We run a research programme in a retirement home, where staff spend hours reminding residents of appointments and walking them there.
We need a nursing assistant robot: an upright mobile robot with a face and a touch display, which goes to a resident, speaks to her and leads the way.

1. Two robots a year. A premium product: reliability counts for more than price.
2. No wider than 420 mm, and able to turn round on the spot within an 850 mm circle.
3. About 1,220 mm tall with its head level, and no more than 55 kg.
4. Dry indoor floors, carpet included; ramps of 1:12; door sills 12.7 mm high, bevelled 1:2. At least 0.4 m/s on the level.
5. 24 V, to suit our chargers; 150 W average draw; two hours per charge. One person must be able to change the batteries without tipping the robot.
6. A touch picture of at least 250 mm diagonal, its centre 800 to 950 mm above the floor.
7. An open container for 5 kg of small things, at least 240 x 210 mm inside.
8. Something steady to hold at each side. A resident may lean on the end of one with 250 N, straight down.
9. A face that seems attentive: the head turns 65 degrees to each side, nods 20 degrees up and down and leans 10 degrees to each side. The eyes look aside and blink, and the face shows a mood.
10. It must notice obstacles over the half circle ahead, and behind it, and stop at once if it touches anybody.
11. An emergency stop in reach from the front and from behind, which ends all powered motion but leaves the computers on. Staff must be able to push a dead robot away.
12. It should withstand a horizontal push of 15% of its weight, from any side, up to the top of the display (IEC 60601-1).
13. The maker is a prototype workshop with general machining, fabrication, moulding, casting, printing, finishing, textile and electronics suppliers.

The designer's answer:

**What the corridor and the residents ask**

I budget 14 kg for chassis and drives, 12 for batteries, 10 for scanner, computers and power parts, 8 for covers, column and rails, and 6 for screen, neck and head: 50 kg, or 490 N. Four cases size the robot: the bevelled sill, the 250 N lean, a push high on the screen, and turning round within 850 mm.

**Three points on the floor**

Drive wheels amidships with castors at both ends would turn in the smallest circle. But four rigid points rock on a sill and can lift the drive wheels, and springs would tilt the laser's scan plane. I choose two drive wheels behind and one castor 275 mm ahead, all rigid. The centre of mass lies 90 mm ahead of the axle, so the tyres keep 1 - 90/275, or two thirds, of the weight.

The nose reaches 378 mm ahead of the axle, so the robot turns within 756 mm. Skirts hang 15 mm and two acetal skids 13.65 mm above the floor, over the 12.7 mm sill.

**Drives in a narrow base**

Two 180 mm gearmotors in line need 360 mm. There are 236 mm between the drive plates, and even a base 420 mm wide would give only about 276. So the motors lie across the base, one 68 mm above the other, and each drives its wheel by a 2:1 toothed belt, 400 mm long on the left and 280 on the right.

- Speed: 120 rpm / 2 x π x 0.16 m = 0.5 m/s.
- Ramp: 55 kg x 9.81 / 12 plus 3% rolling drag is 61 N, or 2.4 N m per wheel against 5 rated.
- Sill: the tyres carry 360 N up a 1:2 bevel, which takes 180 N or 7.2 N m per wheel against 10 peak.

Each axle runs in two 6202 bearings in one turned housing that reaches into the dished wheel. The outer bearing sits 4.5 mm from the wheel's middle, so the axle hardly bends. Spring brakes hold the robot; their latching levers stand out through the rear skirt, so staff can free a dead one.

**Batteries as ballast**

Two 12 V, 18 Ah lead batteries hold 432 Wh; two hours at 150 W take 300. A lithium pack of some 4 kg would save 8 kg, but low and well forward: the centre of mass would move to (50 x 90 - 8 x 138) / 42 = 81 mm ahead of the axle, and the robot would tip more easily. I keep lead.

**One column for everything above**

A frame of several posts would leave the looms outside. One 101.6 x 50.8 x 3.2 mm aluminium tube gives flat faces to bolt to and hides the cables. The lean puts 250 N x 270 mm = 68 N m on it forward and 250 N x 111 mm = 28 N m sideways, about 5 MPa in the plain section, so bolt spacing and cable room set its size. Spacers carry the clamping bolts' force past the hollow section.

The 12-inch touch monitor sits in a folded case between two hand knobs. The bin stands in a recess of the shell, whose floor lies on the top deck, so its 5 kg stays between the wheels and the castor.

**Rails that take a lean**

The tip of a rail lies 315 mm ahead of its clamp, so 250 N twists the tube with 79 N m. A 22.2 x 2.1 mm stainless tube then sees about 115 MPa at the clamp's mouth, and nominally at most about 140 across the bolt holes inside it, against a yield of 205. Two M6 bolts at 10 kN each close the slit block on each rail: 2 x 10 kN x 2 faces x 0.2 x 11.1 mm = 89 N m by friction at most. The same bolts pass through the rail and pin it, which alone holds the 79 at about 2 kN a hole. But 10 kN puts 270 MPa, about yield, on each aluminium spacer, which must grow from 9.5 to 12.7 mm.

**Neck and face**

A 28 mm gearmotor pans the hollow neck through a 2:1 belt. It delivers 0.8 N m; bringing about 0.01 kg m² to 92 degrees a second in 0.1 s takes 0.16. A pin meets two lugs 5 degrees past the 75-degree range.

For nod and lean, one motor per axis would put the second motor on the first one's moving part. Instead, two standard servos on the neck push the head's yoke by rods: together for tilt, against each other for roll. Holding 2 kg at 60 mm takes 1.2 N m against 1.5 rated.

Six micro servos move eyes, upper lids and brows. Eyes and lids use equal cranks and a ball-ended rod, so they turn as their servos do. A camera looks through each pupil.

**Making two a year**

No steel mould pays.

- Decks and plates: laser-cut 6061, then drilled and tapped where needed.
- Skirts, trays, brackets and screen case: 5052 sheet, laser-cut and bent where needed, since it folds without cracking.
- Posts, housings, wheels and axles: turned. Neck, its base and the gimbal: milled, turned or both.
- White shell and bin: ABS formed over a simple tool, with 1.5 and 3 degrees of draft.
- Face parts, except the lips: sintered PA12, which allows sockets and undercuts without tools. Pivot bores are drilled afterwards.

Motors, servos, bearings, belts, scanner, sonars, computers, converters and monitor are bought.

**Seeing, stopping and wiring**

A 180-degree laser looks through a slot 318 mm up; seven sonars look ahead and sideways, and two look back. A soft safety edge surrounds the base.

Two stop buttons, one behind and one on the shelf below the screen, lie in series with the charge socket's contact. They feed the contactor's coil, the brakes and the pan drive, so either button stops all eleven drives while the computers run on.

Looms rise inside the column. Only four pass through the neck's 16 mm bore and twist with it: two for servo supply, one for video and one for the controller's line. A board on the neck spreads them to the servos, with slack bows to the head.

**Assembly and service**

The drives are built on their plates, then set on the floor plate with castor, batteries and posts. The middle deck, scanner, electronics, column and top deck follow, then rails, shelf, screen, neck and head. Covers go on last.

To change batteries, take four screws and the left skirt off, pull the battery fuse, disconnect the leads and remove the stop. The front battery slides out sideways from under the clamp's foam pad and the rear one follows, while the robot stands.

**Check against the brief**

- Width: met, 380 of 420 mm over the safety edge. Turning circle: met, 756 of 850 mm.
- Height: met, 1,220 mm with the head level; about 1,230 when it looks up.
- Mass: 50 kg by budget; to be weighed.
- Speed: met by gearing, 0.5 m/s against 0.4. Ramp: met, 2.4 of 5 N m. Carpet: to be tested; rated torque pushes with 125 N. Sill: to be tested. The skids clear it by only 0.95 mm before the tyres settle under load, so they must be shorter, and the bevel needs good grip.
- 24 V: met, two 12 V batteries in series; whether the buyer's chargers suit lead is still to be asked. Draw and two hours: to be tested. Scanner, computers and monitor take 100 W, which leaves 50 for the rest.
- Battery change: taking them out is met. Pushing new ones in under the foam is to be tested, because the clamp's own screws lie behind the right skirt.
- Picture: met, 282 mm diagonal against 250, centre 880 mm up (800 to 950).
- Container: room met, 275 x 237 mm against 240 x 210; 5 kg to be tested.
- Lean of 250 N: met by calculation, on the level. Rail and clamp hold, and the robot stays standing (23 N m against 39). Across a 1:12 ramp it tips: the lean, 670 mm up, makes 37 N m, and the 39 shrinks below that. The new footprint must hold this too. With the bin full the castor can see about 430 N, so I take one rated for 50 kg, or 490 N; one for 40 kg, or 392 N, would fall 38 N short.
- Head: met by design, 75, 25 and 15 degrees against 65, 20 and 10. Eyes, lids and brows move; how the face reads is to be tested.
- Obstacles: met ahead at the laser's height, missed at foot and table height; how well two sonars cover the rear is to be tested. A foot lower than the safety edge, 228 mm up, or a table top above the sonars can go unnoticed. A second safety edge must run low round the skirts and ahead of the castors, and added sensors at foot and table height must stop the robot before it touches; their reach is to be tested. Where these sensors sit has still to be worked out, and how the edge parts at the left skirt, which comes off for the batteries.
- Stop on touch: missed at full speed. Braking shifts weight from the tyres to the castor, so with a grip of 0.6 they give only about 2.2 m/s². That takes 57 mm and the edge, 10 mm thick, yields less than its thickness. So the controller must allow full speed only while scanner and sonars find 600 mm free in the robot's way, and hold it to 0.1 m/s nearer to anything; slowing down at 0.5 m/s² takes 240 mm. From 0.1 m/s it stops in 2.3 mm, and each 10 ms of delay adds 1 mm. Anybody whom they don't notice, or who steps in nearer, can still be struck at up to full speed. So the edge must yield further than the robot takes to stop: 36 mm even at 0.4 m/s, plus 4 mm per 10 ms of delay.
- Emergency stops: the circuit is met, the places stay open. The rear button is only 410 mm up and asks for a stoop; it must move up to the column. The front one lies behind the screen, whose case leaves a hand 26 mm above it; it must come forward. Pushing away: the brakes release by hand; the force that it takes to turn the gearboxes is to be tested.
- Push of 15%, or 74 N: missed. At the top of the screen 44 N backward lifts the castor. Over the line from wheel to castor 39 N is enough (490 N x 80 mm / 1,004 mm). The skids delay a backward fall to about 58 N. On the tyres alone, meeting 74 N backward needs the axle 61 mm further back, and the turning circle would grow to 878 mm. I keep the turning circle, so the footprint must change: the skids must move back until they hold 74 N, and with two front castors every other tipping line must lie at least 15% of the screen top's height, now 151 mm, from the centre of mass. A lower screen would help, if it leaves the shelf's stop button in reach. Four points may rock on sills, and one tyre will carry far less weight there. One castor may then bear the whole load in front, so the rating of both must be worked out anew for their places.
- Reliability: not shown; the hobby servos need an endurance run before release.
- Cost: not costed.

Smaller trade-offs: the pan axis has no brake or seal, the servo cradles pass only 1.5 mm above the belt guard, and the neck is bonded into its bearings, which makes them slow to replace.

I haven't yet drawn the new footprint, spacers and button places, the deeper edge or the added edge and sensors into the model that follows. All hold up its release, since each guards a resident against a fall or a blow.

design.py (build123d, millimetres) builds the pieces and their assembly, and ends with product, the parts list, where each made piece names the folder of its shop programs. Its other words: bodies: what moves as one, the first standing still; joins: how the copies of a body hold; joints: a tree, each at 0 in the pose drawn; loops: pins that close a linkage; couples: gears, screws, belts and cables; rolls: how it runs on the floor; cables: drawn only; order: each copy with the way it comes from, and how far; show: about six seconds of the product at work; along: threaded on before the wire is fixed; carries: the load of its use; yearly: how many are made in a year; spec: the ratings, loads, sizes and flows of such a product; drives: what moves each axis; tools: tool points with their payload. Part 1 of 4:

FILE: design.py
"""Pearl, a nursing assistant robot. Forward is -y, its left is +x; the origin lies on the floor under the middle of its base."""

import math
from bisect import bisect
from functools import cache
from itertools import accumulate

from build123d import *


# Stock sheet and plate, and the sizes of screws
THIN, MEDIUM, STOUT, PLATE, THICK, SLAB = 1.52, 2.28, 3.04, 4.76, 6.35, 9.53
CLEAR = {2: 2.4, 3: 3.4, 4: 4.5, 5: 5.5, 6: 6.6}
PITCH = {2: 0.4, 3: 0.5, 4: 0.7, 5: 0.8, 6: 1, 8: 1.25}
PRESS, SEAT = 0.01, 0.02  # a shaft is this much larger than its bearing; a seat this much smaller than its bearing or pin
BUSH_OVER = 0.03  # sintered bushes come s7 outside
SINK = {3: 6.8, 5: 11.3}  # countersinks for ISO 10642
PILOT = {2.2: 1.8, 2.9: 2.3}  # for thread-forming screws

# Levels of the chassis
FLOOR_TOP = 36
POST_D, POST_L, POST_HOLE, POST_TAP = 15.875, 198, 22, 13
DECK_Z = FLOOR_TOP + POST_L
DECK_TOP = DECK_Z + PLATE
TOP_Z = DECK_TOP + POST_L
TOP_TOP = TOP_Z + PLATE

# Skirt, facets and band
HALF, REAR = 176, 166
SKIRT_Z, SKIRT_TOP, SKIRT_FRONT = 15, 227, -179
FACET_ANGLE, FACET_W, FACET_SCREWS = 20, 131, (16, 104)  # into the outer post, and into the castor cover's wing
FACET_POSTS = (FACET_SCREWS[0], 88)  # the inner ones back the wings
FACET_WASHER = (4.3, 12, 1)  # ISO 7093, under the outer screws
CASTOR_COVER_Z, CASTOR_COVER_WING, REAR_WING = 66, 52, 36
BAND_Z, BAND_H, BAND_T = 228, 24, 10
BAND_RAIL, BAND_GAP, BAND_RAIL_ENDS = (3, 23.812), 0.8, 5  # flat bar behind the band; its room to the shell; its ends from the middle
BAND_RAIL_Z = BAND_Z + BAND_H / 2
BAND_SCREW_X, BAND_SCREW_Y = (20, 100), (-105, 0, 100)
SIDE_POST_Y, WING_SCREW_Y = -148, 148

# White shell: its plan from the nose back, (x, y, corner radius), and its top from the side, (y, z, corner radius)
SHELL_PLAN = [(0, -322, 105), (115, -216, 100), (HALF, -188, 40)]
SHELL_TOP = [(-330, 452), (22, 452, 50), (62, 496, 30), (200, 496)]
SHELL_REAR, SHELL_WALL, SHELL_DRAFT, SHELL_EDGE = 106, 2, 1.5, 10
RECESS_HALF, RECESS_FRONT, RECESS_R, RECESS_EDGE = 148, -171, 22, 4
SLOT_Z, SLOT_H, SLOT_HALF, SLOT_R = 318, 34, 166, 7
SONAR_Z, SONAR_HOLE, SONAR_SIDE_Y, SONAR_BARREL = 362, 34, (-67, 25), 26
SHELL_SCREWS = [(s * 115, y) for s in (1, -1) for y in (-115, -35, 55)]
COVER_HALF, COVER_FRONT, COVER_BACK, COVER_TOP, COVER_BEND = 172, 111, 144, 492, 6

# Bin
BIN_HALF, BIN_FRONT, BIN_BACK, BIN_R, BIN_WALL, BIN_DRAFT, BIN_EDGE = 144, -167, 83, 20, 2, 3, 8
BIN_FOOT = 3
BIN_Z, BIN_RIM = TOP_TOP + SHELL_WALL + BIN_FOOT, 527
LINER_T, LINER_DROP, FACING_DROP, LINER_PLAY, LINER_SEAM = 1, 76, 60, 0.3, 0.2

# Drives. The axle lies 90 behind the centre of mass: the robot stands on three points, and its wheels keep two thirds of its weight on ramps and sills
WHEEL_D, WHEEL_W, RIM_D, RIM_WALL, TRACK, AXLE_Y = 160, 32, 140, 5, 302, 80
AXLE_D, AXLE_Z, AXLE_X, AXLE_COLLAR, KEY_W, KEY_DEPTH = 15, WHEEL_D / 2, 89, 19, 5, 3
WHEEL_BEARING = (15, 35, 11)  # 6202
DRIVE_X, DRIVE_Y, DRIVE_SCREW_Y = 118, (28, REAR - THIN), (42, 146)
DRIVE_WINDOWS = [(40, 76, 124, 206, 12), (104, 138, 122, 208, 12)]
HOUSING_L, HOUSING_D, HOUSING_FLANGE, HOUSING_FLANGE_T, HOUSING_PCD, HOUSING_BORE = 34, 44, 68, 6, 56, 31
HUB_X, HUB_L = DRIVE_X + HOUSING_L + 1, 14
KEYS = ((13, 20), (HUB_X - AXLE_X + 6.7, 12))  # middle along the axle, length
WHEEL_HOLES, WHEEL_HOLE_D, WHEEL_HOLE_R = 8, 22, 46
DRIVE_TEETH, DRIVE_BELT = (20, 40), {1: 400, -1: 280}  # HTD 5M, 15 wide
MOTOR_ANGLE = {1: 71, -1: 51}  # the left motor lies above the right one
MOTOR_D, MOTOR_L, MOTOR_BOSS, MOTOR_PCD, MOTOR_SHAFT = 52, 180, 28, 40, 12
MOTOR_SPACER, MOTOR_SPAN, MOTOR_SLOT, MOTOR_KEY = 30, 68, 4, (4, 1.5, 20)  # DIN 6885: wide, proud, long
RELEASE_AT, RELEASE_BAR, RELEASE_REACH, RELEASE_SWING, RELEASE_SLOT = 150, (4, 10), 58, 25, 8  # the brakes' hand levers, which stand out through the rear skirt
SKID, SKID_SEAT, SKIDS = (20, 16), (10.5, 8), [(s * 100, 152) for s in (1, -1)]  # they clear a 12.7 sill, and meet the floor before the skirt if it is tipped back

# Castor: twin wheels on an M8 stem
CASTOR_D, CASTOR_W, CASTOR_H, CASTOR_TRAIL, CASTOR_STEM, CASTOR_ROOM = 50, 48, 64, 19, 15, 56
FRONT_CASTOR_Y = -195
BRIDGE_HALF, BRIDGE_FRONT, BRIDGE_SCREWS, BRIDGE_SPACER = 80, -192, [(s * 70, y) for s in (1, -1) for y in (-180, -150)], 12.7

# Batteries. They lie across, terminals to the left: with that skirt and the stop off, the front one slides out sideways and the rear one follows
BATTERY = (77, 181, 167)
BATTERY_Y, BATTERY_Z, BATTERY_PLAY = -58, FLOOR_TOP + THIN, 2
BATTERY_FRONT, BATTERY_BACK = (BATTERY_Y + s * (BATTERY[0] + 0.5 + BATTERY_PLAY) for s in (-1, 1))
BATTERY_END, TRAY_HALF, TRAY_LIP, CLAMP_W, CLAMP_LIP = BATTERY[1] / 2 + BATTERY_PLAY, 116, 22, 100, 40
TRAY_SCREWS = [(s * 107, BATTERY_Y + v) for s in (1, -1) for v in (-30, 30)]
PAD_T, PAD_SQUEEZE = 10, 3.3
CLAMP_TOP = BATTERY[2] + PAD_T - PAD_SQUEEZE

# What stands on the middle deck
UPPER_POSTS = [(s * 120, -142) for s in (1, -1)] + [(s * 150, COVER_BACK - THIN - POST_D / 2) for s in (1, -1)]
SCANNER_Y, SCANNER_W, SCANNER_H, SCANNER_R, SCANNER_BACK = -196, 155, 185, 58, 88
SCANNER_SCREWS = [(s * 50, y) for s in (1, -1) for y in (-210, -130)]
LEVEL_SCREWS, LEVEL_SHIM = [(0, -264), (90, -118), (-90, -118)], 0.8
SCANNER_Z = DECK_TOP + LEVEL_SHIM + PLATE
MODULES = {"Computer": (170, 124, 56), "Motor driver": (62, 92, 24), "Contactor": (44, 62, 46), "Fuse holder": (26, 62, 24), "Fuse block": (32, 62, 24),
           "Converter": (72, 56, 24), "Servo converter": (72, 56, 24), "Output fuse block": (32, 62, 24), "Battery fuse": (26, 62, 24), "Video grabber": (40, 70, 20)}
MODULE_FLANGE, MODULE_EAR = 3.5, 11
MODULE_PLACES = {"Computer": [(0, -34)], "Motor driver": [(-130, -82)], "Contactor": [(-146, 14)], "Fuse holder": [(106, 24)], "Fuse block": [(-105, 14)],
                 "Converter": [(122, 88)], "Servo converter": [(-122, 88)], "Output fuse block": [(148, 24)], "Battery fuse": [(140, -44)], "Video grabber": [(80, 70)]}
HUNG = {"Battery fuse": DECK_Z, "Video grabber": TOP_Z}  # these hang under a deck
CONTROLLER, CONTROLLER_AT, CONTROLLER_HOLES, CONTROLLER_LIFT, BOARD_T = (70, 104), (132, -74), (60, 94), 10, 1.6
CONTROLLER_PLUGS = {"supply": (-20, 38), "coil": (-8, 38), "stop": (4, 38), "bumpers": (16, 38), "left motor": (-29, 18), "right motor": (-29, -3), "driver": (-29, -24),
                    "pan": (29, 16), "sonars": (29, -6), "serial": (29, -20), "head": (29, -32)}
LOOM_HOLES, LOOM_HOLE = [(68, 55), (-68, 55), (68, 122)], 20
BRACKET_W, BRACKET_LEG, BRACKET_HOLES = 40, 24, [(-11, -15), (11, -15)]
PANEL_X, PANEL_LOW, PANEL_HIGH, PANEL_THREAD, FAN, FAN_HOLES = 100, 290, 410, 12, 60, 50

# Column, rails and shelf
PAN_Y = 112
COLUMN_W, COLUMN_D, COLUMN_WALL, COLUMN_TOP = 101.6, 50.8, 3.175, 968
COLUMN_FRONT, COLUMN_BACK = PAN_Y - COLUMN_D / 2, PAN_Y + COLUMN_D / 2
ANGLE, ANGLE_BOLTS, ANGLE_BOLT_Z, ANGLE_SCREWS, ANGLE_SCREW_Y = 50.8, (-38, -18, 18, 38), 19.05, (-40, -14, 14, 40), 28
RAIL_D, RAIL_WALL, RAIL_Z, RAIL_X, RAIL_BEND, RAIL_KNEE, RAIL_TURN, RAIL_TIP, RAIL_START = 22.225, 2.1, 670, 140, 45, -118, 36, 50, 2
RAIL_CAP_D, RAIL_CAP_L, RAIL_PLUG = 28, 14, 14
BLOCK, BLOCK_SLIT = 38.1, 3.175
BLOCK_DRILL, BLOCK_BORE, BLOCK_MOUTH = 22, 22.25, 23.5  # reamed close to the rails, so that the slit closes on them
RAIL_Y, SHELF_Z = COLUMN_BACK + BLOCK / 2, RAIL_Z + ANGLE_BOLT_Z
SHELF_HALF, SHELF_Y = 142, (8, 170)
SPEAKER, SPEAKER_AT, SPEAKER_HOLES = (80, 70, 88), (100, 118), 30
AMPLIFIER, AMPLIFIER_Y, AMPLIFIER_HOLES = (110, 36, 28), 28, 80
SHELF_STOP = (100, 52)  # a second stop button, below the screen and in reach from the front
RADIO_Z, RADIO_HOLES = 572, 32
CABLE_PORTS, CABLE_PORT, PORT_X, CABLE_BUSH = (335, 765), 20, 14, (1.5, 8)  # plugs pass them; a bush's wall and length
COLUMN_SPACER, COLUMN_SPACER_HOLE, COLUMN_SPACER_L = 9.525, 9.7, COLUMN_D - COLUMN_WALL

SCREEN_AT, SCREEN_LEAN, SCREEN, PICTURE, SCREEN_DEPTH = (0, -22, 880), 16.5, (298, 258), (224, 172), 45
BEZEL_SCREWS = [(x, y) for x in (-121, 0, 121) for y in (-116, 116)]
VESA, PIVOT_DEPTH = 75, 23  # VESA 75, M4
INNER_FRAME, INNER_FRAME_PROUD, INNER_FRAME_PLAY = (260, 208), 1.5, 0.6  # the monitor's own frame stands in the bezel's opening
CASE_HALF = (SCREEN[0] / 2 - 1, SCREEN[1] / 2 - 1)
MIC_Y, MIC_HOLES = 106, 16
YOKE_H, YOKE_CHAMFER, YOKE_BOLTS, PIVOT_WASHER = 38, 40, [(x, z) for x in (-36, 36) for z in (-10, 10)], 1.6
TOOTHED_WASHER, WASHER_TEETH = (6.4, 34, PIVOT_WASHER), 24  # the knobs press their teeth into case and yoke
PIVOT_Y = SCREEN_AT[1] + (MEDIUM + PIVOT_DEPTH) * math.cos(math.radians(SCREEN_LEAN))
PIVOT_Z = SCREEN_AT[2] - (MEDIUM + PIVOT_DEPTH) * math.sin(math.radians(SCREEN_LEAN))

# Neck
PAN, PAN_RANGE, TILT_RANGE, ROLL_RANGE = 50, 75, 25, 15
PAN_BEARING, PAN_SPACER, SPACER_BORE = (25, 37, 7), 14, 33  # 6805
JOURNAL_PLAY = 0.02  # the neck slides into its seated bearings, with a medium-strength retaining compound
BASE_FLANGE, BASE_SPIGOT, BASE_BORE, BASE_SCREWS, BASE_SIDE_Z = 6, 26, 35, [(x, y) for x in (-41, 41) for y in (-14, 14)], 13
PAN_Z = COLUMN_TOP + BASE_FLANGE
PAN_TEETH, PAN_BELT, PAN_SLOT = (24, 48), 225, 1.6  # HTD 3M, 9 wide; the pan plate slides in its slots to tension it
PAN_MOTOR_D, PAN_MOTOR_BOSS, PAN_MOTOR_HOLES, PULLEY_Z, PULLEY_L = 28, 12, 22, 5.5, 18
GUARD_R, GUARD_TAIL, GUARD_H, GUARD_WALL, GUARD_SCREWS = 33, 21, 32, 2, [(-25, 42), (25, 42)]
NECK_D, NECK_SEAT, NECK_BORE, NECK_FLAT, NECK_FOOT = 38.1, 28, 16, 16.5, 2 * PAN_BEARING[2] + PAN_SPACER + 4
NECK_SHOULDER, STOP_PIN, STOP_PIN_Z = PULLEY_Z + PULLEY_L, (4, 20), 27
NECK_SERVO_Z, NECK_HORN, CRADLE_Z, CRADLE, CRADLE_BASE, CRADLE_SCREWS = 76, 32, 66, (32.5, 20, 59), 3.5, 24
CRADLE_RELIEF = (14, 21, 26)  # for the servo's lead: where it ends and runs out, and its half height
NECK_BOARD, NECK_BOARD_Z, NECK_BOARD_HOLES, NECK_BOARD_Y, NECK_PORT = (52, 52), 66, 42, NECK_FLAT + 8, 14
# Rows of sockets: neck, eye, lid and brow servos, camera; lights and servo supply on the right, video and the controller's line on the left
NECK_PLUGS = {(s, k): (-s * 18.5, v) for s in (1, -1) for k, v in enumerate((21, 14, 8, 2, -4, -10, -19))}
HUMP_HALF, HUMP_Y = 29, 80
GIMBAL_Z, FORK_TOP, FORK_SLOT, FORK_DEPTH = 146, 7, 15, 14
CROSS, CROSS_L, ROLL_PIN, ROLL_BUSH, TILT_BUSH = 12.7, 43.8, (6, 36), (6, 8, 6, 12, 1), (5, 7, 5, 11, 1)

# Head, about a point on the pan axis at the height of the eyes
HEAD_Z = 1148  # it puts the crown at the overall height
PIVOT = PAN_Z + GIMBAL_Z - HEAD_Z
# rows of the skull: y, half width, bottom, top
SKULL = [(-101, 2, 6, 10), (-99, 13, -6, 22), (-92, 29, -20, 37), (-80, 45, -33, 51), (-64, 57, -43, 63), (-44, 64, -49, 70), (-18, 67, -52, 72),
         (12, 67, -52, 68), (42, 63, -50, 60), (66, 54, -46, 49), (82, 39, -37, 35), (90, 20, -22, 16), (93, 2, -6, -2)]
SKULL_FULL, SKIN, SEAM_GAP = (2.3, 3), 2, 0.5
SKULL_SEAM = [(-52, 76), (-33, 28), (-20, 20), (-20, -60)]
SKULL_BOTTOM = -42
MASK_PLAN = [(0, -107), (22, -104), (41, -99), (57, -91), (67, -79), (71, -60), (70, -40)]
MASK_ROWS = [(-23, 4), (-12, 1), (0, 0), (13, 1.5), (26, 6)]  # z, set back
MASK_BROW = [(0, 18), (14, 20), (30, 24), (52, 25), (75, 21)]
MASK_ROOM = [(0, -88), (24, -84), (41, -72), (52, -60), (54, -48)]
MASK_SEAM = (0.8, 0.6)  # wide and deep: down the nose, and round each eye's dish
JAW_Y, JAW = -37, [(16, -67, 40), (48, -56, 40), (67, -31, 13), (50, -12)]
MOUTH_AT, MOUTH_DIP, MOUTH, MOUTH_DEPTH = (0, -95.5, -43), 27, (62, 33), 11
LIGHT_BOARD, LIGHT_HOLES = (40, 14), 33
EAR_X, EAR_R, EAR_HOLE = 56, 42, 20
EAR = [(EAR_R, 0), (EAR_R, 10, 6), (36, 17, 4), (33, 18), (33, 20), (30, 23), (28, 23), (26, 26, 3), (12, 29, 20), (0, 29)]
EYE_X, EYE_Y, EYE_GAP, EYE_CRANK, EYE_RANGE, EYE_SPLAY = 41, -77, 0.8, 10, 31.5, 18
PIVOT_BORE = 4.1  # eyes and lids are drilled after printing, for 4 mm shoulders
PUPIL, CAMERA, EYE_OPENING, SOCKET_R, DISH = 10, (12, 12), 35, 21.7, (61, 41, 9)
LID_R, LID_EDGE, LID_BACK, LOWER_LID, LID_CRANK, LID_LEAN, LID_RANGE = (19.5, 20.9), 22, 103, -37, 14, 17.5, (-20, 55)
EYE_R = LID_R[0] - EYE_GAP
BROW_AT, BROW_SPLAY, BROW_LIFT, BROW, BROW_STEM, BROW_RANGE = (42, -88, 36), 20, 15, (36, 8, 4.5), 20, 25
BROW_SLOT = (-14, 10, 4)  # under each brow: its ends, and its top below the stem
# Inside the head
HEAD_PLATE_TOP = -14.5
HEAD_PLATE_Z = HEAD_PLATE_TOP - PLATE
EYE_SERVO_Y, LID_SERVO_Y, LID_ROD_X, LID_POST = -40, -18, 11.5, (16, 10, 19.5)
RING, RING_WINDOW, RING_T, RING_ARM, RING_SCREWS = (31, 31), (23, 25), 15.875, (44, 30.5), [(x, y) for x in (-27, 27) for y in (-14, 14)]
FRAME_SCREWS, FRAME_FOOT, HEAD_PLATE_HALF = [(18, -37), (-18, -37), (0, -50)], 9.5, EAR_X - SKIN - 0.2
MASK_LUGS, SHELL_LUGS, LUG_Z = (-33, -25), (-11, 20), HEAD_PLATE_Z + PLATE / 2
MASK_SEAT, MASK_PIN = -95, (2.5, 12)  # the head plate's tongue bears behind the nose, and a dowel there sets the mask to the eyes
BALL_R, BALL_FOOT, BALL_TOP, LINK_L, LINK_THREAD = 3, 4, 2.3, 13, 8
# Servos: case length, width, length over the lugs, lug holes along and across, case above and below the lugs, collar, spline, its screw, top of the horn
MICRO = dict(l=22.8, w=12.2, lugs=32.3, along=27.8, across=0, hole=2.3, up=6.8, down=15.9, collar=(11.6, 4), spline=(4.8, 3), screw=2, horn=14.5)
STANDARD = dict(l=40, w=20, lugs=54.5, along=49.5, across=10, hole=3.4, up=10, down=26.7, collar=(13, 1.6), spline=(5.9, 3.8), screw=3, horn=16.5, grommet=(3, 7, 4))
LUG_T, HORN_T = 2.5, 3.3
EYE_FLOOR = HEAD_PLATE_Z - LUG_T + MICRO["horn"]

# Bought parts
SCREW_KINDS = {"Cap screw": "ISO4762", "Button screw": "ISO7380", "Countersunk screw": "ISO10642", "Pan screw": "ISO7045", "Set screw": "ISO4026", "Tapping screw": "TAPPING",
               "Thread-locked button screw": "ISO7380", "Thread-locked pan screw": "ISO7045"}
HEADS = {"ISO4762": {4: (7, 4), 5: (8.5, 5), 6: (10, 6)}, "ISO7380": {3: (5.7, 1.65), 4: (7.6, 2.2), 5: (9.5, 2.75), 6: (10.5, 3.3)}, "ISO10642": {3: (6.72, 1.86), 5: (11.2, 3.1)},
         "ISO7045": {2: (4, 1.6)}, "TAPPING": {2.2: (4.2, 1.83), 2.9: (5.5, 2.41)}}
CLINCH = {3: (4.2, 6.3, 1.5), 4: (5.4, 7.9, 2), 6: (8.75, 11, 4)}  # hole, body across and high
SHOULDERS = {4: (3, 7, 7, 3), 5: (4, 8, 9, 4)}  # thread, its length, head across and high
INNER_RINGS = {WHEEL_BEARING: 21.4, PAN_BEARING: 28.8}
# Pulleys: belt pitch, land under the pitch line, back over it, belt width, groove depth, length, hub length, flange, set screw
HTD5 = dict(pitch=5, land=0.57, back=1.17, width=15, groove=2.16, l=28, hub=8, flange=1.5, screw=4)
HTD3 = dict(pitch=3, land=0.38, back=0.8, width=9, groove=1.2, l=PULLEY_L, hub=5, flange=1, screw=3)
DRIVE_HUBS, PAN_HUBS, MOTOR_SHAFT_L, MOTOR_FLAT = (24, 40), (16, 38), 32, 0.5
PAN_MOTOR_L, PAN_MOTOR_SHAFT, PAN_MOTOR_SHAFT_L = 75, 6, 22
END_WASHER, TYRE_EDGE, CASTOR_WHEEL_W, CASTOR_MOUNT = (5.3, 25, 1.5), 6, 16.5, 6
SONAR_FLANGE, SONAR_L, MONITOR, RADIO, MICROPHONE, KNOB = (38, 4), 12, (280, 212), (44, 40, 20), (30, 22, 20), (36, 14)
TYRE_BORE = RIM_D - 4  # it is stretched over the rim
TOUCH_PANEL, PANE_ROOM, AERIAL = (PICTURE[0] + 16, PICTURE[1] + 16), 2, 96
WASHERS = {4: (4.3, 9, LEVEL_SHIM), 5: (5.3, 10, 1), 6: (6.4, 12, 1.6)}  # ISO 7089
FAN_T, BATTERY_POST_Y, BATTERY_NOTCH = 15, 76, 14

UP, DOWN = (Align.CENTER, Align.CENTER, Align.MIN), (Align.CENTER, Align.CENTER, Align.MAX)
CUT, KEEP = Mode.SUBTRACT, Mode.INTERSECT
SIDES = (1, -1)
X, Y, Z = Vector(1, 0, 0), Vector(0, 1, 0), Vector(0, 0, 1)


# ---------------------------------------------------------------- outlines


def polar(r, angle):
    return r * math.cos(math.radians(angle)), r * math.sin(math.radians(angle))


def at(point, way=Z, x=None):
    """A place whose z axis points along way."""
    return Plane(origin=tuple(point), x_dir=x, z_dir=way).location


def mirrored(half):
    """The corners of one side, followed by those of the other."""
    return [*half, *[(-p[0], *p[1:]) for p in reversed(half) if p[0]]]


def corners(points):
    """For each corner (x, y[, radius]) of a closed outline: its point, radius, the ways in and out, and the angle that it turns to the left."""
    spots = [Vector(p[0], p[1]) for p in points]
    for k, p in enumerate(points):
        a, b = (spots[k] - spots[k - 1]).normalized(), (spots[(k + 1) % len(spots)] - spots[k]).normalized()
        yield spots[k], p[2] if len(p) > 2 else 0, a, b, math.atan2(a.cross(b).Z, a.dot(b))


def inset(points, by):
    """The outline moved to its left, which is inward if it runs counterclockwise."""
    return [(*tuple(p + Z.cross(a + b).normalized() * (by / math.cos(turn / 2)))[:2], r and r - math.copysign(1, turn) * by) for p, r, a, b, turn in corners(points)]


def outline(points):
    """A face of lines and arcs through corners (x, y[, radius])."""
    ends, edges = [], []
    for p, r, a, b, turn in corners(points):
        reach = r * math.tan(abs(turn) / 2)
        ends.append((p - a * reach, p + b * reach))
        if reach > 1e-6:
            edges.append(Edge.make_tangent_arc(ends[-1][0], a, ends[-1][1]))
    edges += [Edge.make_line(u[1], v[0]) for u, v in zip(ends, ends[1:] + ends[:1]) if (u[1] - v[0]).length > 1e-6]
    face = Face(Wire(edges))
    return face if face.normal_at().Z > 0 else -face


def oblong(x0, x1, y0, y1, r=0):
    return [(x0, y0, r), (x1, y0, r), (x1, y1, r), (x0, y1, r)]


def bent(path, t, r):
    """The section of bent sheet: one face follows path, the thickness lies to its left, r is the inner radius."""
    spots = [Vector(p[0], p[1]) for p in path]
    ways = [(b - a).normalized() for a, b in zip(spots, spots[1:])]
    near, far = [], []
    for p, a, b, given in zip(spots, ways[:1] + ways, ways + ways[-1:], path):
        turn, inner = a.cross(b).Z, given[2] if len(given) > 2 else r
        q = p + Z.cross(a + b) * (t / (1 + a.dot(b)))
        radii = (0, 0) if abs(turn) < 1e-9 else (inner + t, inner) if turn > 0 else (inner, inner + t)
        near.append((p.X, p.Y, radii[0]))
        far.append((q.X, q.Y, radii[1]))
    return outline(near + far[::-1])


def prism(face, start, end, plane=Plane.XY):
    """The face, laid in the plane and extruded from start to end along its normal."""
    return Solid.extrude(plane.offset(start) * face, plane.z_dir * (end - start))


def turned(points):
    """The solid of revolution about z of corners (r, z[, radius])."""
    return Solid.revolve(Plane.XZ * outline(points), 360, Axis.Z)


def rod(d, start, way, length):
    return Solid.make_cylinder(d / 2, length, Plane(origin=tuple(start), z_dir=way))


def drilled(holes):
    """The rooms of holes, each a dict: at, along, d, depth; tap and tap_depth; countersink; ream. A thread is drawn at its major diameter."""
    rooms = []
    for h in holes:
        core = h.get("ream", h["d"]) / 2
        side = [(h["tap"] / 2, 0), (h["tap"] / 2, h["tap_depth"]), (core, h["tap_depth"])] if "tap" in h else [(core, 0)]
        if "countersink" in h:
            side = [(h["countersink"] / 2, 0), (core, h["countersink"] / 2 - core)]
        rooms.append(at(h["at"], h["along"]) * turned([(0, 0), *side, (core, h["depth"]), (0, h["depth"] + 0.6 * core)]))
    return rooms


def tapped(start, way, m, deep, through=False):
    """A tapped hole: the drill goes on past the thread."""
    deep += 2 * PITCH[m] * through
    return dict(at=tuple(start), along=tuple(way), d=round(m - PITCH[m], 1), depth=round(deep + 2 * PITCH[m], 2), tap=m, tap_depth=round(deep, 2))


def plain(start, way, d, deep, **more):
    return dict(at=tuple(start), along=tuple(way), d=d, depth=deep, **more)


def reamed(start, way, d, deep):
    return plain(start, way, round(d - 0.2, 1), deep + 2, ream=d)


def plate_taps(spots, m, t):
    return [tapped((x, y, t), -Z, m, t, True) for x, y in spots]


def plate_sinks(spots, t):
    return [plain((x, y, t), -Z, CLEAR[5], t + 1, countersink=SINK[5]) for x, y in spots]


def slot(x, y, d, along_x=0, along_y=0):
    w, l = (d + along_x) / 2, (d + along_y) / 2
    return outline(oblong(x - w, x + w, y - l, y + l, d / 2))


def grid(dx, dy, middle=(0, 0)):
    return [(middle[0] + i * dx / 2, middle[1] + j * dy / 2) for i in ((1, -1) if dx else (0,)) for j in ((1, -1) if dy else (0,))]


def belt_centres(teeth, pitch, length):
    """The distance between two pulleys that takes up a belt."""
    r1, r2 = (n * pitch / (2 * math.pi) for n in teeth)
    c = length / 2 - math.pi * (r1 + r2) / 2
    for _ in range(8):
        a = math.asin((r2 - r1) / c)
        c = (length - math.pi * (r1 + r2) - 2 * a * (r2 - r1)) / (2 * math.cos(a))
    return c


DRIVE_CENTRES = {s: belt_centres(DRIVE_TEETH, 5, length) for s, length in DRIVE_BELT.items()}
PAN_CENTRES = belt_centres(PAN_TEETH, 3, PAN_BELT)


# ---------------------------------------------------------------- chassis


def flat(face, t, holes=(), drills=()):
    """A plate with cut holes (x, y, d) or faces, and drilled ones."""
    with BuildPart() as plate:
        with BuildSketch():
            add(face)
            add([h if isinstance(h, Face) else Face(Wire.make_circle(h[2] / 2, Plane((h[0], h[1], 0)))) for h in holes], mode=CUT)
        extrude(amount=t)
        if drills:
            add(drilled(drills), mode=CUT)
    return plate.part


def cleared(spots, m):
    return [(x, y, CLEAR[m]) for x, y in spots]


def on_facet(s, along, behind, z=0):
    """A point along a front facet from its outer edge, and behind its face."""
    c, n = polar(1, FACET_ANGLE)
    return Vector(s * (HALF - along * c - behind * n), SKIRT_FRONT - along * n + behind * c, z)


def facet_out(s):
    return on_facet(s, 0, 0) - on_facet(s, 0, 1)


def lower_posts():
    """Each post's foot, behind one sheet or two, and the way that its cross holes face."""
    sides = [(Vector(s * (HALF - THIN - POST_D / 2), SIDE_POST_Y), X * s) for s in SIDES]
    return sides + [(on_facet(s, along, THIN * k + POST_D / 2), facet_out(s)) for s in SIDES for k, along in enumerate(FACET_POSTS, 1)]


LOWER_POSTS = [(p.X, p.Y) for p, _ in lower_posts()]
DRIVE_SCREWS = [(s * (DRIVE_X + SLAB / 2), y) for s in SIDES for y in DRIVE_SCREW_Y]
ANGLE_SPOTS = [(x, COLUMN_FRONT - ANGLE_SCREW_Y) for x in ANGLE_SCREWS]
SKIRT_SCREW_Z = (FLOOR_TOP + POST_HOLE, DECK_Z - POST_HOLE)


def post_holes():
    return [tapped((POST_D / 2, 0, z), -X, 4, POST_D, True) for z in (POST_HOLE, POST_L - POST_HOLE)]


def post_profile():
    r = POST_D / 2
    return [(r - 0.5, 0), (r, 0.5), (r, POST_L - 0.5), (r - 0.5, POST_L)]


def post_ends():
    return [tapped((0, 0, 0), Z, 5, POST_TAP), tapped((0, 0, POST_L), -Z, 5, POST_TAP)]


def shaft(profile, holes=()):
    """A solid turned piece of that profile (r, z), with its holes."""
    with BuildPart() as part:
        add(turned([(0, profile[0][1]), *profile, (0, profile[-1][1])]))
        if holes:
            add(drilled(holes), mode=CUT)
    return part.part


def make_post():
    return shaft(post_profile(), post_ends() + post_holes())


def floor_plate_holes():
    return plate_taps(BRIDGE_SCREWS, 6, THICK) + plate_taps(TRAY_SCREWS + SKIDS, 5, THICK)


def make_floor_plate():
    edge, bay, bay_front = HALF - 2, TRACK / 2 - WHEEL_W / 2 - 3, AXLE_Y - WHEEL_D / 2 + 6
    outer, inner = on_facet(1, 1.5, 3.4), on_facet(1, FACET_W - 4.6, 3.4)
    side = [(CASTOR_ROOM, FRONT_CASTOR_Y + CASTOR_ROOM, CASTOR_ROOM - 1), (CASTOR_ROOM, inner.Y, 2), (edge, outer.Y, 3), (edge, bay_front, 3), (bay, bay_front, 8),
            (bay, REAR - 3, 5)]
    return flat(outline(mirrored(side)), THICK, cleared(LOWER_POSTS + DRIVE_SCREWS, 5), floor_plate_holes())


def skid_profile():
    r, h = SKID[0] / 2, SKID[1]
    return [(r, 0), (r, h - 1), (r - 1, h)]


def make_skid():
    with BuildPart() as skid:
        add(shaft(skid_profile()))
        add([rod(CLEAR[5], (0, 0, 0), Z, SKID[1]), rod(SKID_SEAT[0], Z * SKID_SEAT[1], Z, SKID[1])], mode=CUT)
    return skid.part


def module_holes(name):
    w, l, _ = MODULES[name]
    return grid(w - MODULE_EAR, l - 30) if name == "Computer" else grid(0, l - MODULE_EAR)


def module_screws(name):
    return [(x + u, y + v) for x, y in MODULE_PLACES[name] for u, v in module_holes(name)]


def spots_on(places, points):
    return [tuple((p * Pos(*q)).position)[:2] for p in places for q in points]


def deck_plan(out=0):
    """The middle deck's edge, or a line so far outside it."""
    return inset(shell_plan(REAR, 16), -BAND_GAP - out)


def band_screws():
    """Where the band's rail is screwed to the deck's edge, and the way out there."""
    z, plan = DECK_Z + PLATE / 2, list(corners(deck_plan()))
    (nose, _, _, way, _), (knee, *_) = plan[:2]
    flank, out = nose + (knee - nose) * 0.76, way.cross(Z)
    side = [(flank, out), *[(Vector(HALF + BAND_GAP, y), X) for y in BAND_SCREW_Y], *[(Vector(x, REAR + BAND_GAP), Y) for x in BAND_SCREW_X]]
    return [(Vector(s * p.X, p.Y, z), Vector(s * n.X, n.Y)) for s in SIDES for p, n in side]


def middle_deck_holes():
    units = [p for name in MODULES if HUNG.get(name) != TOP_Z for p in module_screws(name)]
    return [*plate_sinks(LOWER_POSTS + DRIVE_SCREWS, PLATE), *plate_taps(LEVEL_SCREWS + units, 4, PLATE),
            *[plain((x, y, PLATE), -Z, CLEAR[3], PLATE + 1) for x, y in grid(*CONTROLLER_HOLES, CONTROLLER_AT)], *[tapped(p - Z * DECK_Z, -out, 3, 8) for p, out in band_screws()]]


def make_middle_deck():
    return flat(outline(deck_plan()), PLATE, [*cleared(UPPER_POSTS + ANGLE_SPOTS, 5), *[(x, y, LOOM_HOLE) for x, y in LOOM_HOLES]], middle_deck_holes())


def band_rail_holes():
    return [plain(p + out * BAND_RAIL[0] - Z * BAND_RAIL_Z, -out, CLEAR[3], BAND_RAIL[0] + 1, countersink=SINK[3]) for p, out in band_screws()]


def make_band_rail():
    # It backs the band over its whole height; the band's lead passes between its ends
    t, h = BAND_RAIL
    with BuildPart() as rail:
        with BuildSketch():
            add(outline(deck_plan(t)))
            add([outline(deck_plan()), outline(oblong(-BAND_RAIL_ENDS, BAND_RAIL_ENDS, REAR, REAR + 10))], mode=CUT)
        extrude(amount=h / 2, both=True)
        add(drilled(band_rail_holes()), mode=CUT)
    return rail.part


def bracket_places():
    return [p * Pos(0, 0, -back - 4) for p, back in sonar_places()]


def top_deck_holes():
    brackets = spots_on(bracket_places(), [(x, 0, z) for x, z in BRACKET_HOLES])
    return [*plate_sinks(UPPER_POSTS + ANGLE_SPOTS, PLATE), *plate_taps(SHELL_SCREWS + module_screws("Computer") + module_screws("Video grabber"), 4, PLATE), *plate_taps(brackets, 3, PLATE)]


def make_top_deck():
    back, gap = COVER_BACK - THIN - 0.3, COLUMN_W / 2 + 0.7
    side = [*inset(shell_plan(REAR), 11)[:3], (HALF - 11, back, 6), (gap, back, 2), (gap, COLUMN_FRONT - 0.5, 1.5)]
    return flat(outline(mirrored(side)), PLATE, [outline(oblong(-70, 70, -230, -120, 20))], top_deck_holes())


def scanner_plate_holes():
    return [plain((x, y, 0), Z, CLEAR[5], PLATE + 1, countersink=SINK[5]) for x, y in SCANNER_SCREWS]


def make_scanner_plate():
    return flat(outline(mirrored([(14, -273, 8), (70, -228, 10), (70, -150, 10), (98, -130, 6), (98, -108, 6)])), PLATE, cleared(LEVEL_SCREWS, 4), scanner_plate_holes())


def make_sonar_bracket():
    top = TOP_Z - SONAR_Z
    with BuildPart() as bracket:
        add(prism(bent([(top, -BRACKET_LEG), (top, 0), (-20, 0)], THIN, THIN), -BRACKET_W / 2, BRACKET_W / 2, Plane.YZ))
        add([rod(SONAR_BARREL + 0.4, Z, -Z, 5), *[rod(CLEAR[3], (x, top, z), -Y, 3) for x, z in BRACKET_HOLES]], mode=CUT)
    return bracket.part


def make_battery_tray():
    front, back = BATTERY_FRONT - THIN, BATTERY_BACK + THIN
    with BuildPart() as tray:
        add(prism(bent([(front, TRAY_LIP), (front, 0), (back, 0), (back, TRAY_LIP)], THIN, THIN), -TRAY_HALF, TRAY_HALF, Plane.YZ))
        add([rod(CLEAR[5], (x, y, 0), Z, THIN) for x, y in TRAY_SCREWS], mode=CUT)
    return tray.part


def battery_bracket(path):
    """It stands on the tray at the batteries' end; path goes on from its foot."""
    with BuildPart() as bracket:
        add(prism(bent([*path, (BATTERY_END, 0), (TRAY_HALF, 0)], STOUT, STOUT), -CLAMP_W / 2, CLAMP_W / 2, Plane.XZ))
        add([rod(CLEAR[5], (x, y - BATTERY_Y, 0), Z, STOUT) for x, y in TRAY_SCREWS if x > 0], mode=CUT)
    return bracket.part


def make_battery_stop():
    return battery_bracket([(BATTERY_END, TRAY_LIP)])


def make_battery_clamp():
    return battery_bracket([(BATTERY_END - CLAMP_LIP, CLAMP_TOP), (BATTERY_END, CLAMP_TOP)])


def make_battery_pad():
    with BuildPart() as pad:
        with BuildSketch():
            RectangleRounded(CLAMP_LIP - 8, CLAMP_W - 4, 3)
        extrude(amount=PAD_T)
    return pad.part


# ---------------------------------------------------------------- castor


def castor_bridge_holes():
    return [*plate_taps([(0, FRONT_CASTOR_Y)], 8, SLAB), *[plain((x, y, SLAB), -Z, CLEAR[6], SLAB + 1) for x, y in BRIDGE_SCREWS]]


def make_castor_bridge():
    side = [(16, FRONT_CASTOR_Y - 16, 8), (40, BRIDGE_FRONT, 12), (BRIDGE_HALF, BRIDGE_FRONT, 8), (BRIDGE_HALF, BATTERY_FRONT - THIN, 4)]
    return flat(outline(mirrored(side)), SLAB, drills=castor_bridge_holes())


def make_castor_spacer():
    return sleeve(CLEAR[6], BRIDGE_SPACER, CASTOR_H - FLOOR_TOP)


def sleeve(bore, d, length):
    with BuildPart() as part:
        Cylinder(d / 2, length, align=UP)
        Cylinder(bore / 2, length, align=UP, mode=CUT)
    return part.part


# ---------------------------------------------------------------- drives


def motor_spot(s, across=0):
    """y and z of that side's motor, or of a point beside it, square to its belt."""
    (y, z), (v, w) = polar(DRIVE_CENTRES[s], MOTOR_ANGLE[s]), polar(across, MOTOR_ANGLE[s] + 90)
    return AXLE_Y + y + v, AXLE_Z + z + w


def housing_spots():
    return [polar(HOUSING_PCD / 2, 45 + 90 * k) for k in range(4)]


def drive_plate_holes():
    spacers = [motor_spot(s, k * MOTOR_SPAN / 2) for s in SIDES for k in SIDES]
    edges = [tapped((y, z, SLAB / 2), way, 5, POST_TAP + 1) for y in DRIVE_SCREW_Y for z, way in ((FLOOR_TOP, Y), (DECK_Z, -Y))]
    skirt = [tapped((DRIVE_Y[1], z, SLAB / 2), -X, 4, 10) for z in SKIRT_SCREW_Z]
    return [*plate_taps(spacers, 6, SLAB), *plate_taps([(AXLE_Y + y, AXLE_Z + z) for y, z in housing_spots()], 5, SLAB), *edges, *skirt]


def make_drive_plate():
    windows = [outline(oblong(*window)) for window in DRIVE_WINDOWS]
    return flat(outline(oblong(*DRIVE_Y, FLOOR_TOP, DECK_Z, 3)), SLAB, [(AXLE_Y, AXLE_Z, HOUSING_D + 0.4), *windows], drive_plate_holes())


MOTOR_FACE = DRIVE_X - 2 - HTD5["l"] - PLATE
MOTOR_SCREWS = [polar(MOTOR_PCD / 2, 45 + 90 * k) for k in range(4)]


def make_motor_plate():
    half, ear = MOTOR_D / 2 + 1, MOTOR_SPAN / 2 + 9
    face = outline(mirrored([(12, -ear, 6), (half, -16, 12), (half, 16, 12), (12, ear, 6)]))
    slots = [slot(x, y, CLEAR[6], along_x=MOTOR_SLOT) for x, y in grid(0, MOTOR_SPAN)]
    return flat(face, PLATE, [(0, 0, MOTOR_BOSS + 0.3), *cleared(MOTOR_SCREWS, 4), *slots])


def housing_profile():
    r, flange = HOUSING_D / 2, HOUSING_FLANGE / 2
    return [(r - 0.8, 0), (r, 0.8), (r, SLAB), (flange, SLAB), (flange, SLAB + HOUSING_FLANGE_T), (r, SLAB + HOUSING_FLANGE_T), (r, HOUSING_L - 0.8), (r - 0.8, HOUSING_L)]


def housing_bore():
    """Only the outer bearing touches its shoulder."""
    r, land, w = (WHEEL_BEARING[1] - SEAT) / 2, HOUSING_BORE / 2, WHEEL_BEARING[2]
    return [(r + 0.6, 0), (r, 0.6), (r, w + 0.3), (land, w + 0.3), (land, HOUSING_L - w), (r, HOUSING_L - w), (r, HOUSING_L - 0.6), (r + 0.6, HOUSING_L)]


def housing_holes():
    return [plain((x, y, SLAB + HOUSING_FLANGE_T), -Z, CLEAR[5], HOUSING_FLANGE_T + 0.5) for x, y in housing_spots()]


def make_bearing_housing():
    with BuildPart() as housing:
        add(turned(housing_profile() + housing_bore()[::-1]))
        add(drilled(housing_holes()), mode=CUT)
    return housing.part


AXLE_L, AXLE_SEAT = HUB_X + HUB_L - 0.3 - AXLE_X, DRIVE_X - AXLE_X
AXLE_GROOVE = (14.3, AXLE_SEAT - 1.1, AXLE_SEAT)  # DIN 471, 15


def axle_profile():
    r, a, b = (AXLE_D + PRESS) / 2, AXLE_SEAT + WHEEL_BEARING[2], AXLE_SEAT + HOUSING_L - WHEEL_BEARING[2]
    return [(r - 0.6, 0), (r, 0.6), (r, a), (AXLE_COLLAR / 2, a), (AXLE_COLLAR / 2, b), (r, b), (r, AXLE_L - 0.6), (r - 0.6, AXLE_L)]


def axle_end():
    return tapped((0, 0, AXLE_L), -Z, 5, 12)


def key_face(length):
    return outline(oblong(-length / 2, length / 2, -KEY_W / 2, KEY_W / 2, KEY_W / 2))


def key_place(middle):
    return at((AXLE_D / 2 - KEY_DEPTH, 0, middle), X, Z)


def make_axle():
    d, z0, z1 = AXLE_GROOVE
    with BuildPart() as axle:
        add(shaft(axle_profile(), [axle_end()]))
        add(Pos(0, 0, z0) * sleeve(d, AXLE_D + 2, z1 - z0), mode=CUT)
        add([key_place(middle) * prism(key_face(length), 0, KEY_W) for middle, length in KEYS], mode=CUT)  # DIN 6885
    return axle.part


def wheel_holes():
    return [plain((*polar(WHEEL_HOLE_R, 360 / WHEEL_HOLES * k), WHEEL_W), -Z, WHEEL_HOLE_D, HUB_L + 1) for k in range(WHEEL_HOLES)]


def wheel_profile():
    return [(RIM_D / 2 - 1, 0), (RIM_D / 2, 1), (RIM_D / 2, WHEEL_W - 1), (RIM_D / 2 - 1, WHEEL_W)]


def wheel_dish():
    return [(RIM_D / 2 - RIM_WALL + 1, 0), (RIM_D / 2 - RIM_WALL, 1), (RIM_D / 2 - RIM_WALL, WHEEL_W - HUB_L - 2), (RIM_D / 2 - RIM_WALL - 2, WHEEL_W - HUB_L)]


WHEEL_BORE, KEYWAY_TOP = AXLE_D + 0.04, AXLE_D / 2 + 2.3


def make_wheel():
    with BuildPart() as wheel:
        add(turned([*wheel_profile(), (WHEEL_BORE / 2, WHEEL_W), (WHEEL_BORE / 2, WHEEL_W - HUB_L + 0.5), (WHEEL_BORE / 2 + 0.5, WHEEL_W - HUB_L), *wheel_dish()[::-1]]))
        add([prism(outline(oblong(0, KEYWAY_TOP, -KEY_W / 2, KEY_W / 2)), 0, WHEEL_W), *drilled(wheel_holes())], mode=CUT)
    return wheel.part


# ---------------------------------------------------------------- skirts and rear cover


def make_side_skirt():
    return flat(outline(oblong(SKIRT_FRONT + 2, REAR - 2, SKIRT_Z, SKIRT_TOP, 2)), THIN, [(y, z, 5) for y in (SIDE_POST_Y, WING_SCREW_Y) for z in SKIRT_SCREW_Z])


REAR_SCREWS = [(s * (DRIVE_X + SLAB / 2), z) for s in SIDES for z in SKIRT_SCREW_Z]


def release_slot(s):
    """Where that motor's brake lever swings down through the rear skirt."""
    x, (y, z) = s * (MOTOR_FACE - RELEASE_AT), motor_spot(s)
    low = z - (REAR - y) * math.tan(math.radians(RELEASE_SWING)) - RELEASE_BAR[1]
    return outline(oblong(x - RELEASE_SLOT / 2, x + RELEASE_SLOT / 2, low, z + RELEASE_BAR[1], RELEASE_SLOT / 2))


def make_rear_skirt():
    # Its wings lie behind the side skirts
    with BuildPart() as skirt:
        add(prism(bent(mirrored([(HALF - THIN, REAR - REAR_WING), (HALF - THIN, REAR)]), THIN, THIN), SKIRT_Z, SKIRT_TOP))
        add([rod(CLINCH[4][0], (-HALF, WING_SCREW_Y, z), X, 2 * HALF) for z in SKIRT_SCREW_Z], mode=CUT)
        add([rod(5, (x, REAR, z), -Y, THIN) for x, z in REAR_SCREWS], mode=CUT)
        add([prism(release_slot(s), -REAR, THIN - REAR, Plane.XZ) for s in SIDES], mode=CUT)
    return skirt.part


def make_facet():
    return flat(outline(oblong(0, FACET_W, SKIRT_Z, SKIRT_TOP, 2)), THIN, [(x, z, 5) for x in FACET_SCREWS for z in SKIRT_SCREW_Z])


def make_castor_cover():
    wing = [tuple(on_facet(1, along, THIN))[:2] for along in (FACET_W + 2, FACET_W - CASTOR_COVER_WING)]
    with BuildPart() as cover:
        add(prism(bent(mirrored(wing[::-1])[::-1], THIN, 3), SKIRT_SCREW_Z[0] - 9, SKIRT_TOP))
        room = [tuple(on_facet(1, FACET_W - 12, behind))[:2] for behind in (10, -10)]
        add(prism(outline(mirrored(room)), 0, CASTOR_COVER_Z), mode=CUT)  # for the castor
        add([rod(CLINCH[4][0], on_facet(s, FACET_SCREWS[1], 0, z), -facet_out(s), 5) for s in SIDES for z in SKIRT_SCREW_Z], mode=CUT)
    return cover.part


COVER_SCREWS = [(x, z) for x, _ in UPPER_POSTS[2:] for z in (DECK_TOP + POST_HOLE, TOP_Z - POST_HOLE)]
# What the rear cover carries: x, z and the hole
PANEL = {"Stop button": (PANEL_X, PANEL_HIGH, 22), "Main switch": (-PANEL_X, PANEL_HIGH, 22), "Charge socket": (PANEL_X, PANEL_LOW, 16)}


def make_rear_cover():
    turn = COVER_BEND + THIN
    with BuildPart() as cover:
        add(prism(bent([(COVER_HALF, COVER_FRONT), (COVER_HALF, COVER_BACK), (-COVER_HALF, COVER_BACK), (-COVER_HALF, COVER_FRONT)], THIN, COVER_BEND), DECK_TOP + 0.5, COVER_TOP - turn))
        lid = bent([(COVER_BACK, COVER_TOP - 20), (COVER_BACK, COVER_TOP), (COVER_FRONT, COVER_TOP)], THIN, COVER_BEND)
        add([prism(lid, s * (COLUMN_W / 2 + 2), s * (COVER_HALF - turn - 1), Plane.YZ) for s in SIDES])
        holes = [*[(x, z, 5) for x, z in COVER_SCREWS], *[(x, z, d + 0.3) for x, z, d in PANEL.values()], *[(s * PANEL_X, SONAR_Z, SONAR_BARREL + 0.4) for s in SIDES],
                 *cleared(grid(FAN_HOLES, FAN_HOLES, (-PANEL_X, PANEL_LOW)), 4)]
        add([rod(d, (x, COVER_BACK, z), -Y, THIN) for x, z, d in holes], mode=CUT)
        for k in range(-3, 4):  # the fan's grille
            half = math.sqrt(27**2 - (7 * k) ** 2)
            add(prism(outline(oblong(-PANEL_X - half, -PANEL_X + half, PANEL_LOW + 7 * k - 2, PANEL_LOW + 7 * k + 2, 2)), -COVER_BACK, THIN - COVER_BACK, Plane.XZ), mode=CUT)
    return cover.part


# ---------------------------------------------------------------- column, rails, shelf and screen

ANGLE_LEVELS = (DECK_TOP + ANGLE_BOLT_Z, TOP_Z - ANGLE_BOLT_Z, RAIL_Z)
BASE_SIDE_SCREWS = [(s, y, COLUMN_TOP - BASE_SIDE_Z) for s in SIDES for y in (-10, 10)]
RADIO_PORT, MOTOR_PORT = RADIO_Z - 34, 878
FRONT_PORTS = [*grid(2 * PORT_X, 0, (0, CABLE_PORTS[0])), (0, CABLE_PORTS[1])]


def column_holes():
    back, front, wall = COLUMN_D / 2, -COLUMN_D / 2, COLUMN_WALL + 1
    bolts = [(x, z, 6) for z in ANGLE_LEVELS for x in ANGLE_BOLTS] + [(x, PIVOT_Z + z, 5) for x, z in YOKE_BOLTS]
    return [*[plain((x, back, z), -Y, COLUMN_SPACER_HOLE, wall) for x, z, _ in bolts], *[plain((x, front, z), Y, CLEAR[m], wall) for x, z, m in bolts],
            *[plain((x, front, z), Y, CABLE_PORT, wall) for x, z in FRONT_PORTS], plain((0, back, MOTOR_PORT), -Y, CABLE_PORT, wall), plain((COLUMN_W / 2, 0, RADIO_PORT), -X, CABLE_PORT, wall),
            *[plain((s * COLUMN_W / 2, y, z), -X * s, CLEAR[5], wall) for s, y, z in BASE_SIDE_SCREWS],
            *[tapped((COLUMN_W / 2, y, RADIO_Z), -X, 3, COLUMN_WALL, True) for y, _ in grid(RADIO_HOLES, 0)]]


def make_column():
    with BuildPart() as column:
        with BuildSketch(Plane.XY.offset(DECK_TOP)):
            Rectangle(COLUMN_W, COLUMN_D)
            Rectangle(COLUMN_W - 2 * COLUMN_WALL, COLUMN_D - 2 * COLUMN_WALL, mode=CUT)
        extrude(amount=COLUMN_TOP - DECK_TOP)
        add(drilled(column_holes()), mode=CUT)
    return column.part


def make_column_spacer():
    # It passes the back wall and bears on the front one, so that its bolt can't crush the tube
    return sleeve(CLEAR[6], COLUMN_SPACER, COLUMN_SPACER_L)


def column_angle_holes():
    return [*[tapped((x, 0, ANGLE_BOLT_Z), Y, 6, THICK, True) for x in ANGLE_BOLTS], *[tapped((x, ANGLE_SCREW_Y, 0), Z, 5, THICK, True) for x in ANGLE_SCREWS]]

def make_column_angle():
    with BuildPart() as angle:
        with BuildSketch(Plane.YZ):
            Polygon((0, 0), (ANGLE, 0), (ANGLE, THICK), (THICK, THICK), (THICK, ANGLE), (0, ANGLE), align=None)
        extrude(amount=COLUMN_W / 2, both=True)
        add(drilled(column_angle_holes()), mode=CUT)
    return angle.part


RAIL_WAY = Vector(*polar(1, -90 - RAIL_TURN))
RAIL_END = Vector(RAIL_X, RAIL_KNEE) + RAIL_WAY * RAIL_TIP


def rail_holes():
    return [plain((x, RAIL_Y + RAIL_D / 2, 0), -Y, 6.2, RAIL_D + 1) for x in ANGLE_BOLTS if x > 0]


def make_rail():
    with BuildPart() as rail:
        with BuildLine() as path:
            FilletPolyline((RAIL_START, RAIL_Y), (RAIL_X, RAIL_Y), (RAIL_X, RAIL_KNEE), RAIL_END, radius=RAIL_BEND)
        with BuildSketch(Plane((RAIL_START, RAIL_Y, 0), z_dir=X)):
            Circle(RAIL_D / 2)
            Circle(RAIL_D / 2 - RAIL_WALL, mode=CUT)
        sweep(path=path.wire())
        add(drilled(rail_holes()), mode=CUT)
    return rail.part


def rail_cap_profile():
    r, plug = RAIL_CAP_D / 2, RAIL_D / 2 - RAIL_WALL - 0.06
    return [(r - 7, -RAIL_CAP_L), (r, -RAIL_CAP_L, 7), (r, -1), (r - 1, 0), (plug, 0), (plug, RAIL_PLUG - 1), (plug - 1, RAIL_PLUG)]


def make_rail_cap():
    return shaft(rail_cap_profile())


def rail_block_holes():
    bore = plain((COLUMN_W / 2, 0, 0), -X, BLOCK_DRILL, COLUMN_W + 2, ream=BLOCK_BORE, countersink=BLOCK_MOUTH)
    far_mouth = plain((-COLUMN_W / 2, 0, 0), X, BLOCK_DRILL, 1, countersink=BLOCK_MOUTH)
    return [*[plain((x, BLOCK / 2, 0), -Y, CLEAR[6], BLOCK + 1) for x in ANGLE_BOLTS], bore, far_mouth]


def make_rail_block():
    # Its bolts close the slit and pin the rails
    with BuildPart() as block:
        Box(COLUMN_W, BLOCK, BLOCK)
        Box(COLUMN_W, BLOCK_SLIT, BLOCK, align=DOWN, mode=CUT)
        add(drilled(rail_block_holes()), mode=CUT)
    return block.part


SPEAKER_SCREWS = [p for s in SIDES for p in grid(0, SPEAKER_HOLES, (s * SPEAKER_AT[0], SPEAKER_AT[1]))]
AMPLIFIER_SCREWS = grid(AMPLIFIER_HOLES, 0, (0, AMPLIFIER_Y - 4))


def make_shelf():
    face = outline(mirrored([(SHELF_HALF - 30, SHELF_Y[0], 14), (SHELF_HALF, SHELF_Y[0] + 40, 20), (SHELF_HALF, SHELF_Y[1], 16)]))
    window = outline(oblong(-COLUMN_W / 2 - 1.2, COLUMN_W / 2 + 1.2, COLUMN_FRONT - 1.2, COLUMN_BACK + 1.2, 2))
    return flat(face, STOUT, [window, (*SHELF_STOP, PANEL["Stop button"][2] + 0.3), *cleared(ANGLE_SPOTS, 5), *cleared(SPEAKER_SCREWS + AMPLIFIER_SCREWS, 4)])


def make_bezel():
    with BuildPart() as bezel:
        with BuildSketch():
            RectangleRounded(*SCREEN, 2.5)
            RectangleRounded(*(v + 2 * INNER_FRAME_PLAY for v in INNER_FRAME), 2.5, mode=CUT)
            with Locations(*BEZEL_SCREWS):
                Circle(CLEAR[4] / 2, mode=CUT)
        extrude(amount=MEDIUM)
    return bezel.part


CASE_TOP = THIN + SCREEN_DEPTH
MIC_SCREWS = [(y, CASE_TOP - PIVOT_DEPTH) for y, _ in grid(MIC_HOLES, 0, (MIC_Y, 0))]


def make_screen_case():
    (w, h), turn = CASE_HALF, 2 * THIN
    tray = lambda half: bent([(-half, CASE_TOP), (-half, 0), (half, 0), (half, CASE_TOP)], THIN, THIN)
    with BuildPart() as case:
        add([prism(tray(w), turn + 1 - h, h - turn - 1, Plane.XZ), prism(tray(h), turn + 1 - w, w - turn - 1, Plane.YZ)])
        for s in SIDES:  # the walls run on into the corners
            add(prism(outline(oblong(-h, h, turn + 1.5, CASE_TOP)), s * (w - THIN), s * w, Plane.YZ))
            add(prism(outline(oblong(THIN + 0.4 - w, w - THIN - 0.4, turn + 1.5, CASE_TOP)), s * (h - THIN), s * h, Plane.XZ))
        add([rod(CLEAR[4], (x, y, 0), Z, THIN) for x, y in BEZEL_SCREWS + grid(VESA, VESA)], mode=CUT)
        add([rod(CLINCH[6][0], (-w, 0, CASE_TOP - PIVOT_DEPTH), X, 2 * w), *[rod(CLINCH[3][0], (w, y, z), -X, THIN) for y, z in MIC_SCREWS]], mode=CUT)
        add(prism(outline(oblong(-52, 52, 14, 34, 6)), h - THIN, h, Plane.XZ), mode=CUT)  # the cables leave below
    return case.part


YOKE_HALF = CASE_HALF[0] + PIVOT_WASHER + STOUT


def make_screen_yoke():
    tip = PIVOT_Y - YOKE_H / 2
    with BuildPart() as yoke:
        add(prism(bent(mirrored([(YOKE_HALF, tip), (YOKE_HALF, COLUMN_FRONT - YOKE_CHAMFER), (YOKE_HALF - YOKE_CHAMFER, COLUMN_FRONT)]), STOUT, 4), -YOKE_H / 2, YOKE_H / 2))
        add(prism(outline([(tip, -YOKE_H / 2, 16), (100, -YOKE_H / 2), (100, YOKE_H / 2), (tip, YOKE_H / 2, 16)]), -200, 200, Plane.YZ), mode=KEEP)
        add([rod(CLEAR[6], (-200, PIVOT_Y, 0), X, 400), *[rod(CLEAR[5], (x, COLUMN_FRONT, z), -Y, STOUT) for x, z in YOKE_BOLTS]], mode=CUT)
    return yoke.part


# ---------------------------------------------------------------- neck

BASE_DEPTH, BASE_SEAT, PAN_SEAT = BASE_FLANGE + BASE_SPIGOT, 2 * PAN_BEARING[2] + PAN_SPACER, PAN_BEARING[1] - PRESS


def base_outlines():
    """The flange, and the spigot that enters the column."""
    w, d = COLUMN_W / 2, COLUMN_D / 2
    return oblong(-w, w, -d, d, 2), inset(oblong(-w, w, -d, d, 8), COLUMN_WALL + 0.2)


def neck_base_holes():
    sides = [tapped((s * (COLUMN_W / 2 - COLUMN_WALL - 0.2), y, z - PAN_Z), -X * s, 5, 11) for s, y, z in BASE_SIDE_SCREWS]
    return [tapped((x, y, 0), -Z, 4, 9) for x, y in BASE_SCREWS], sides
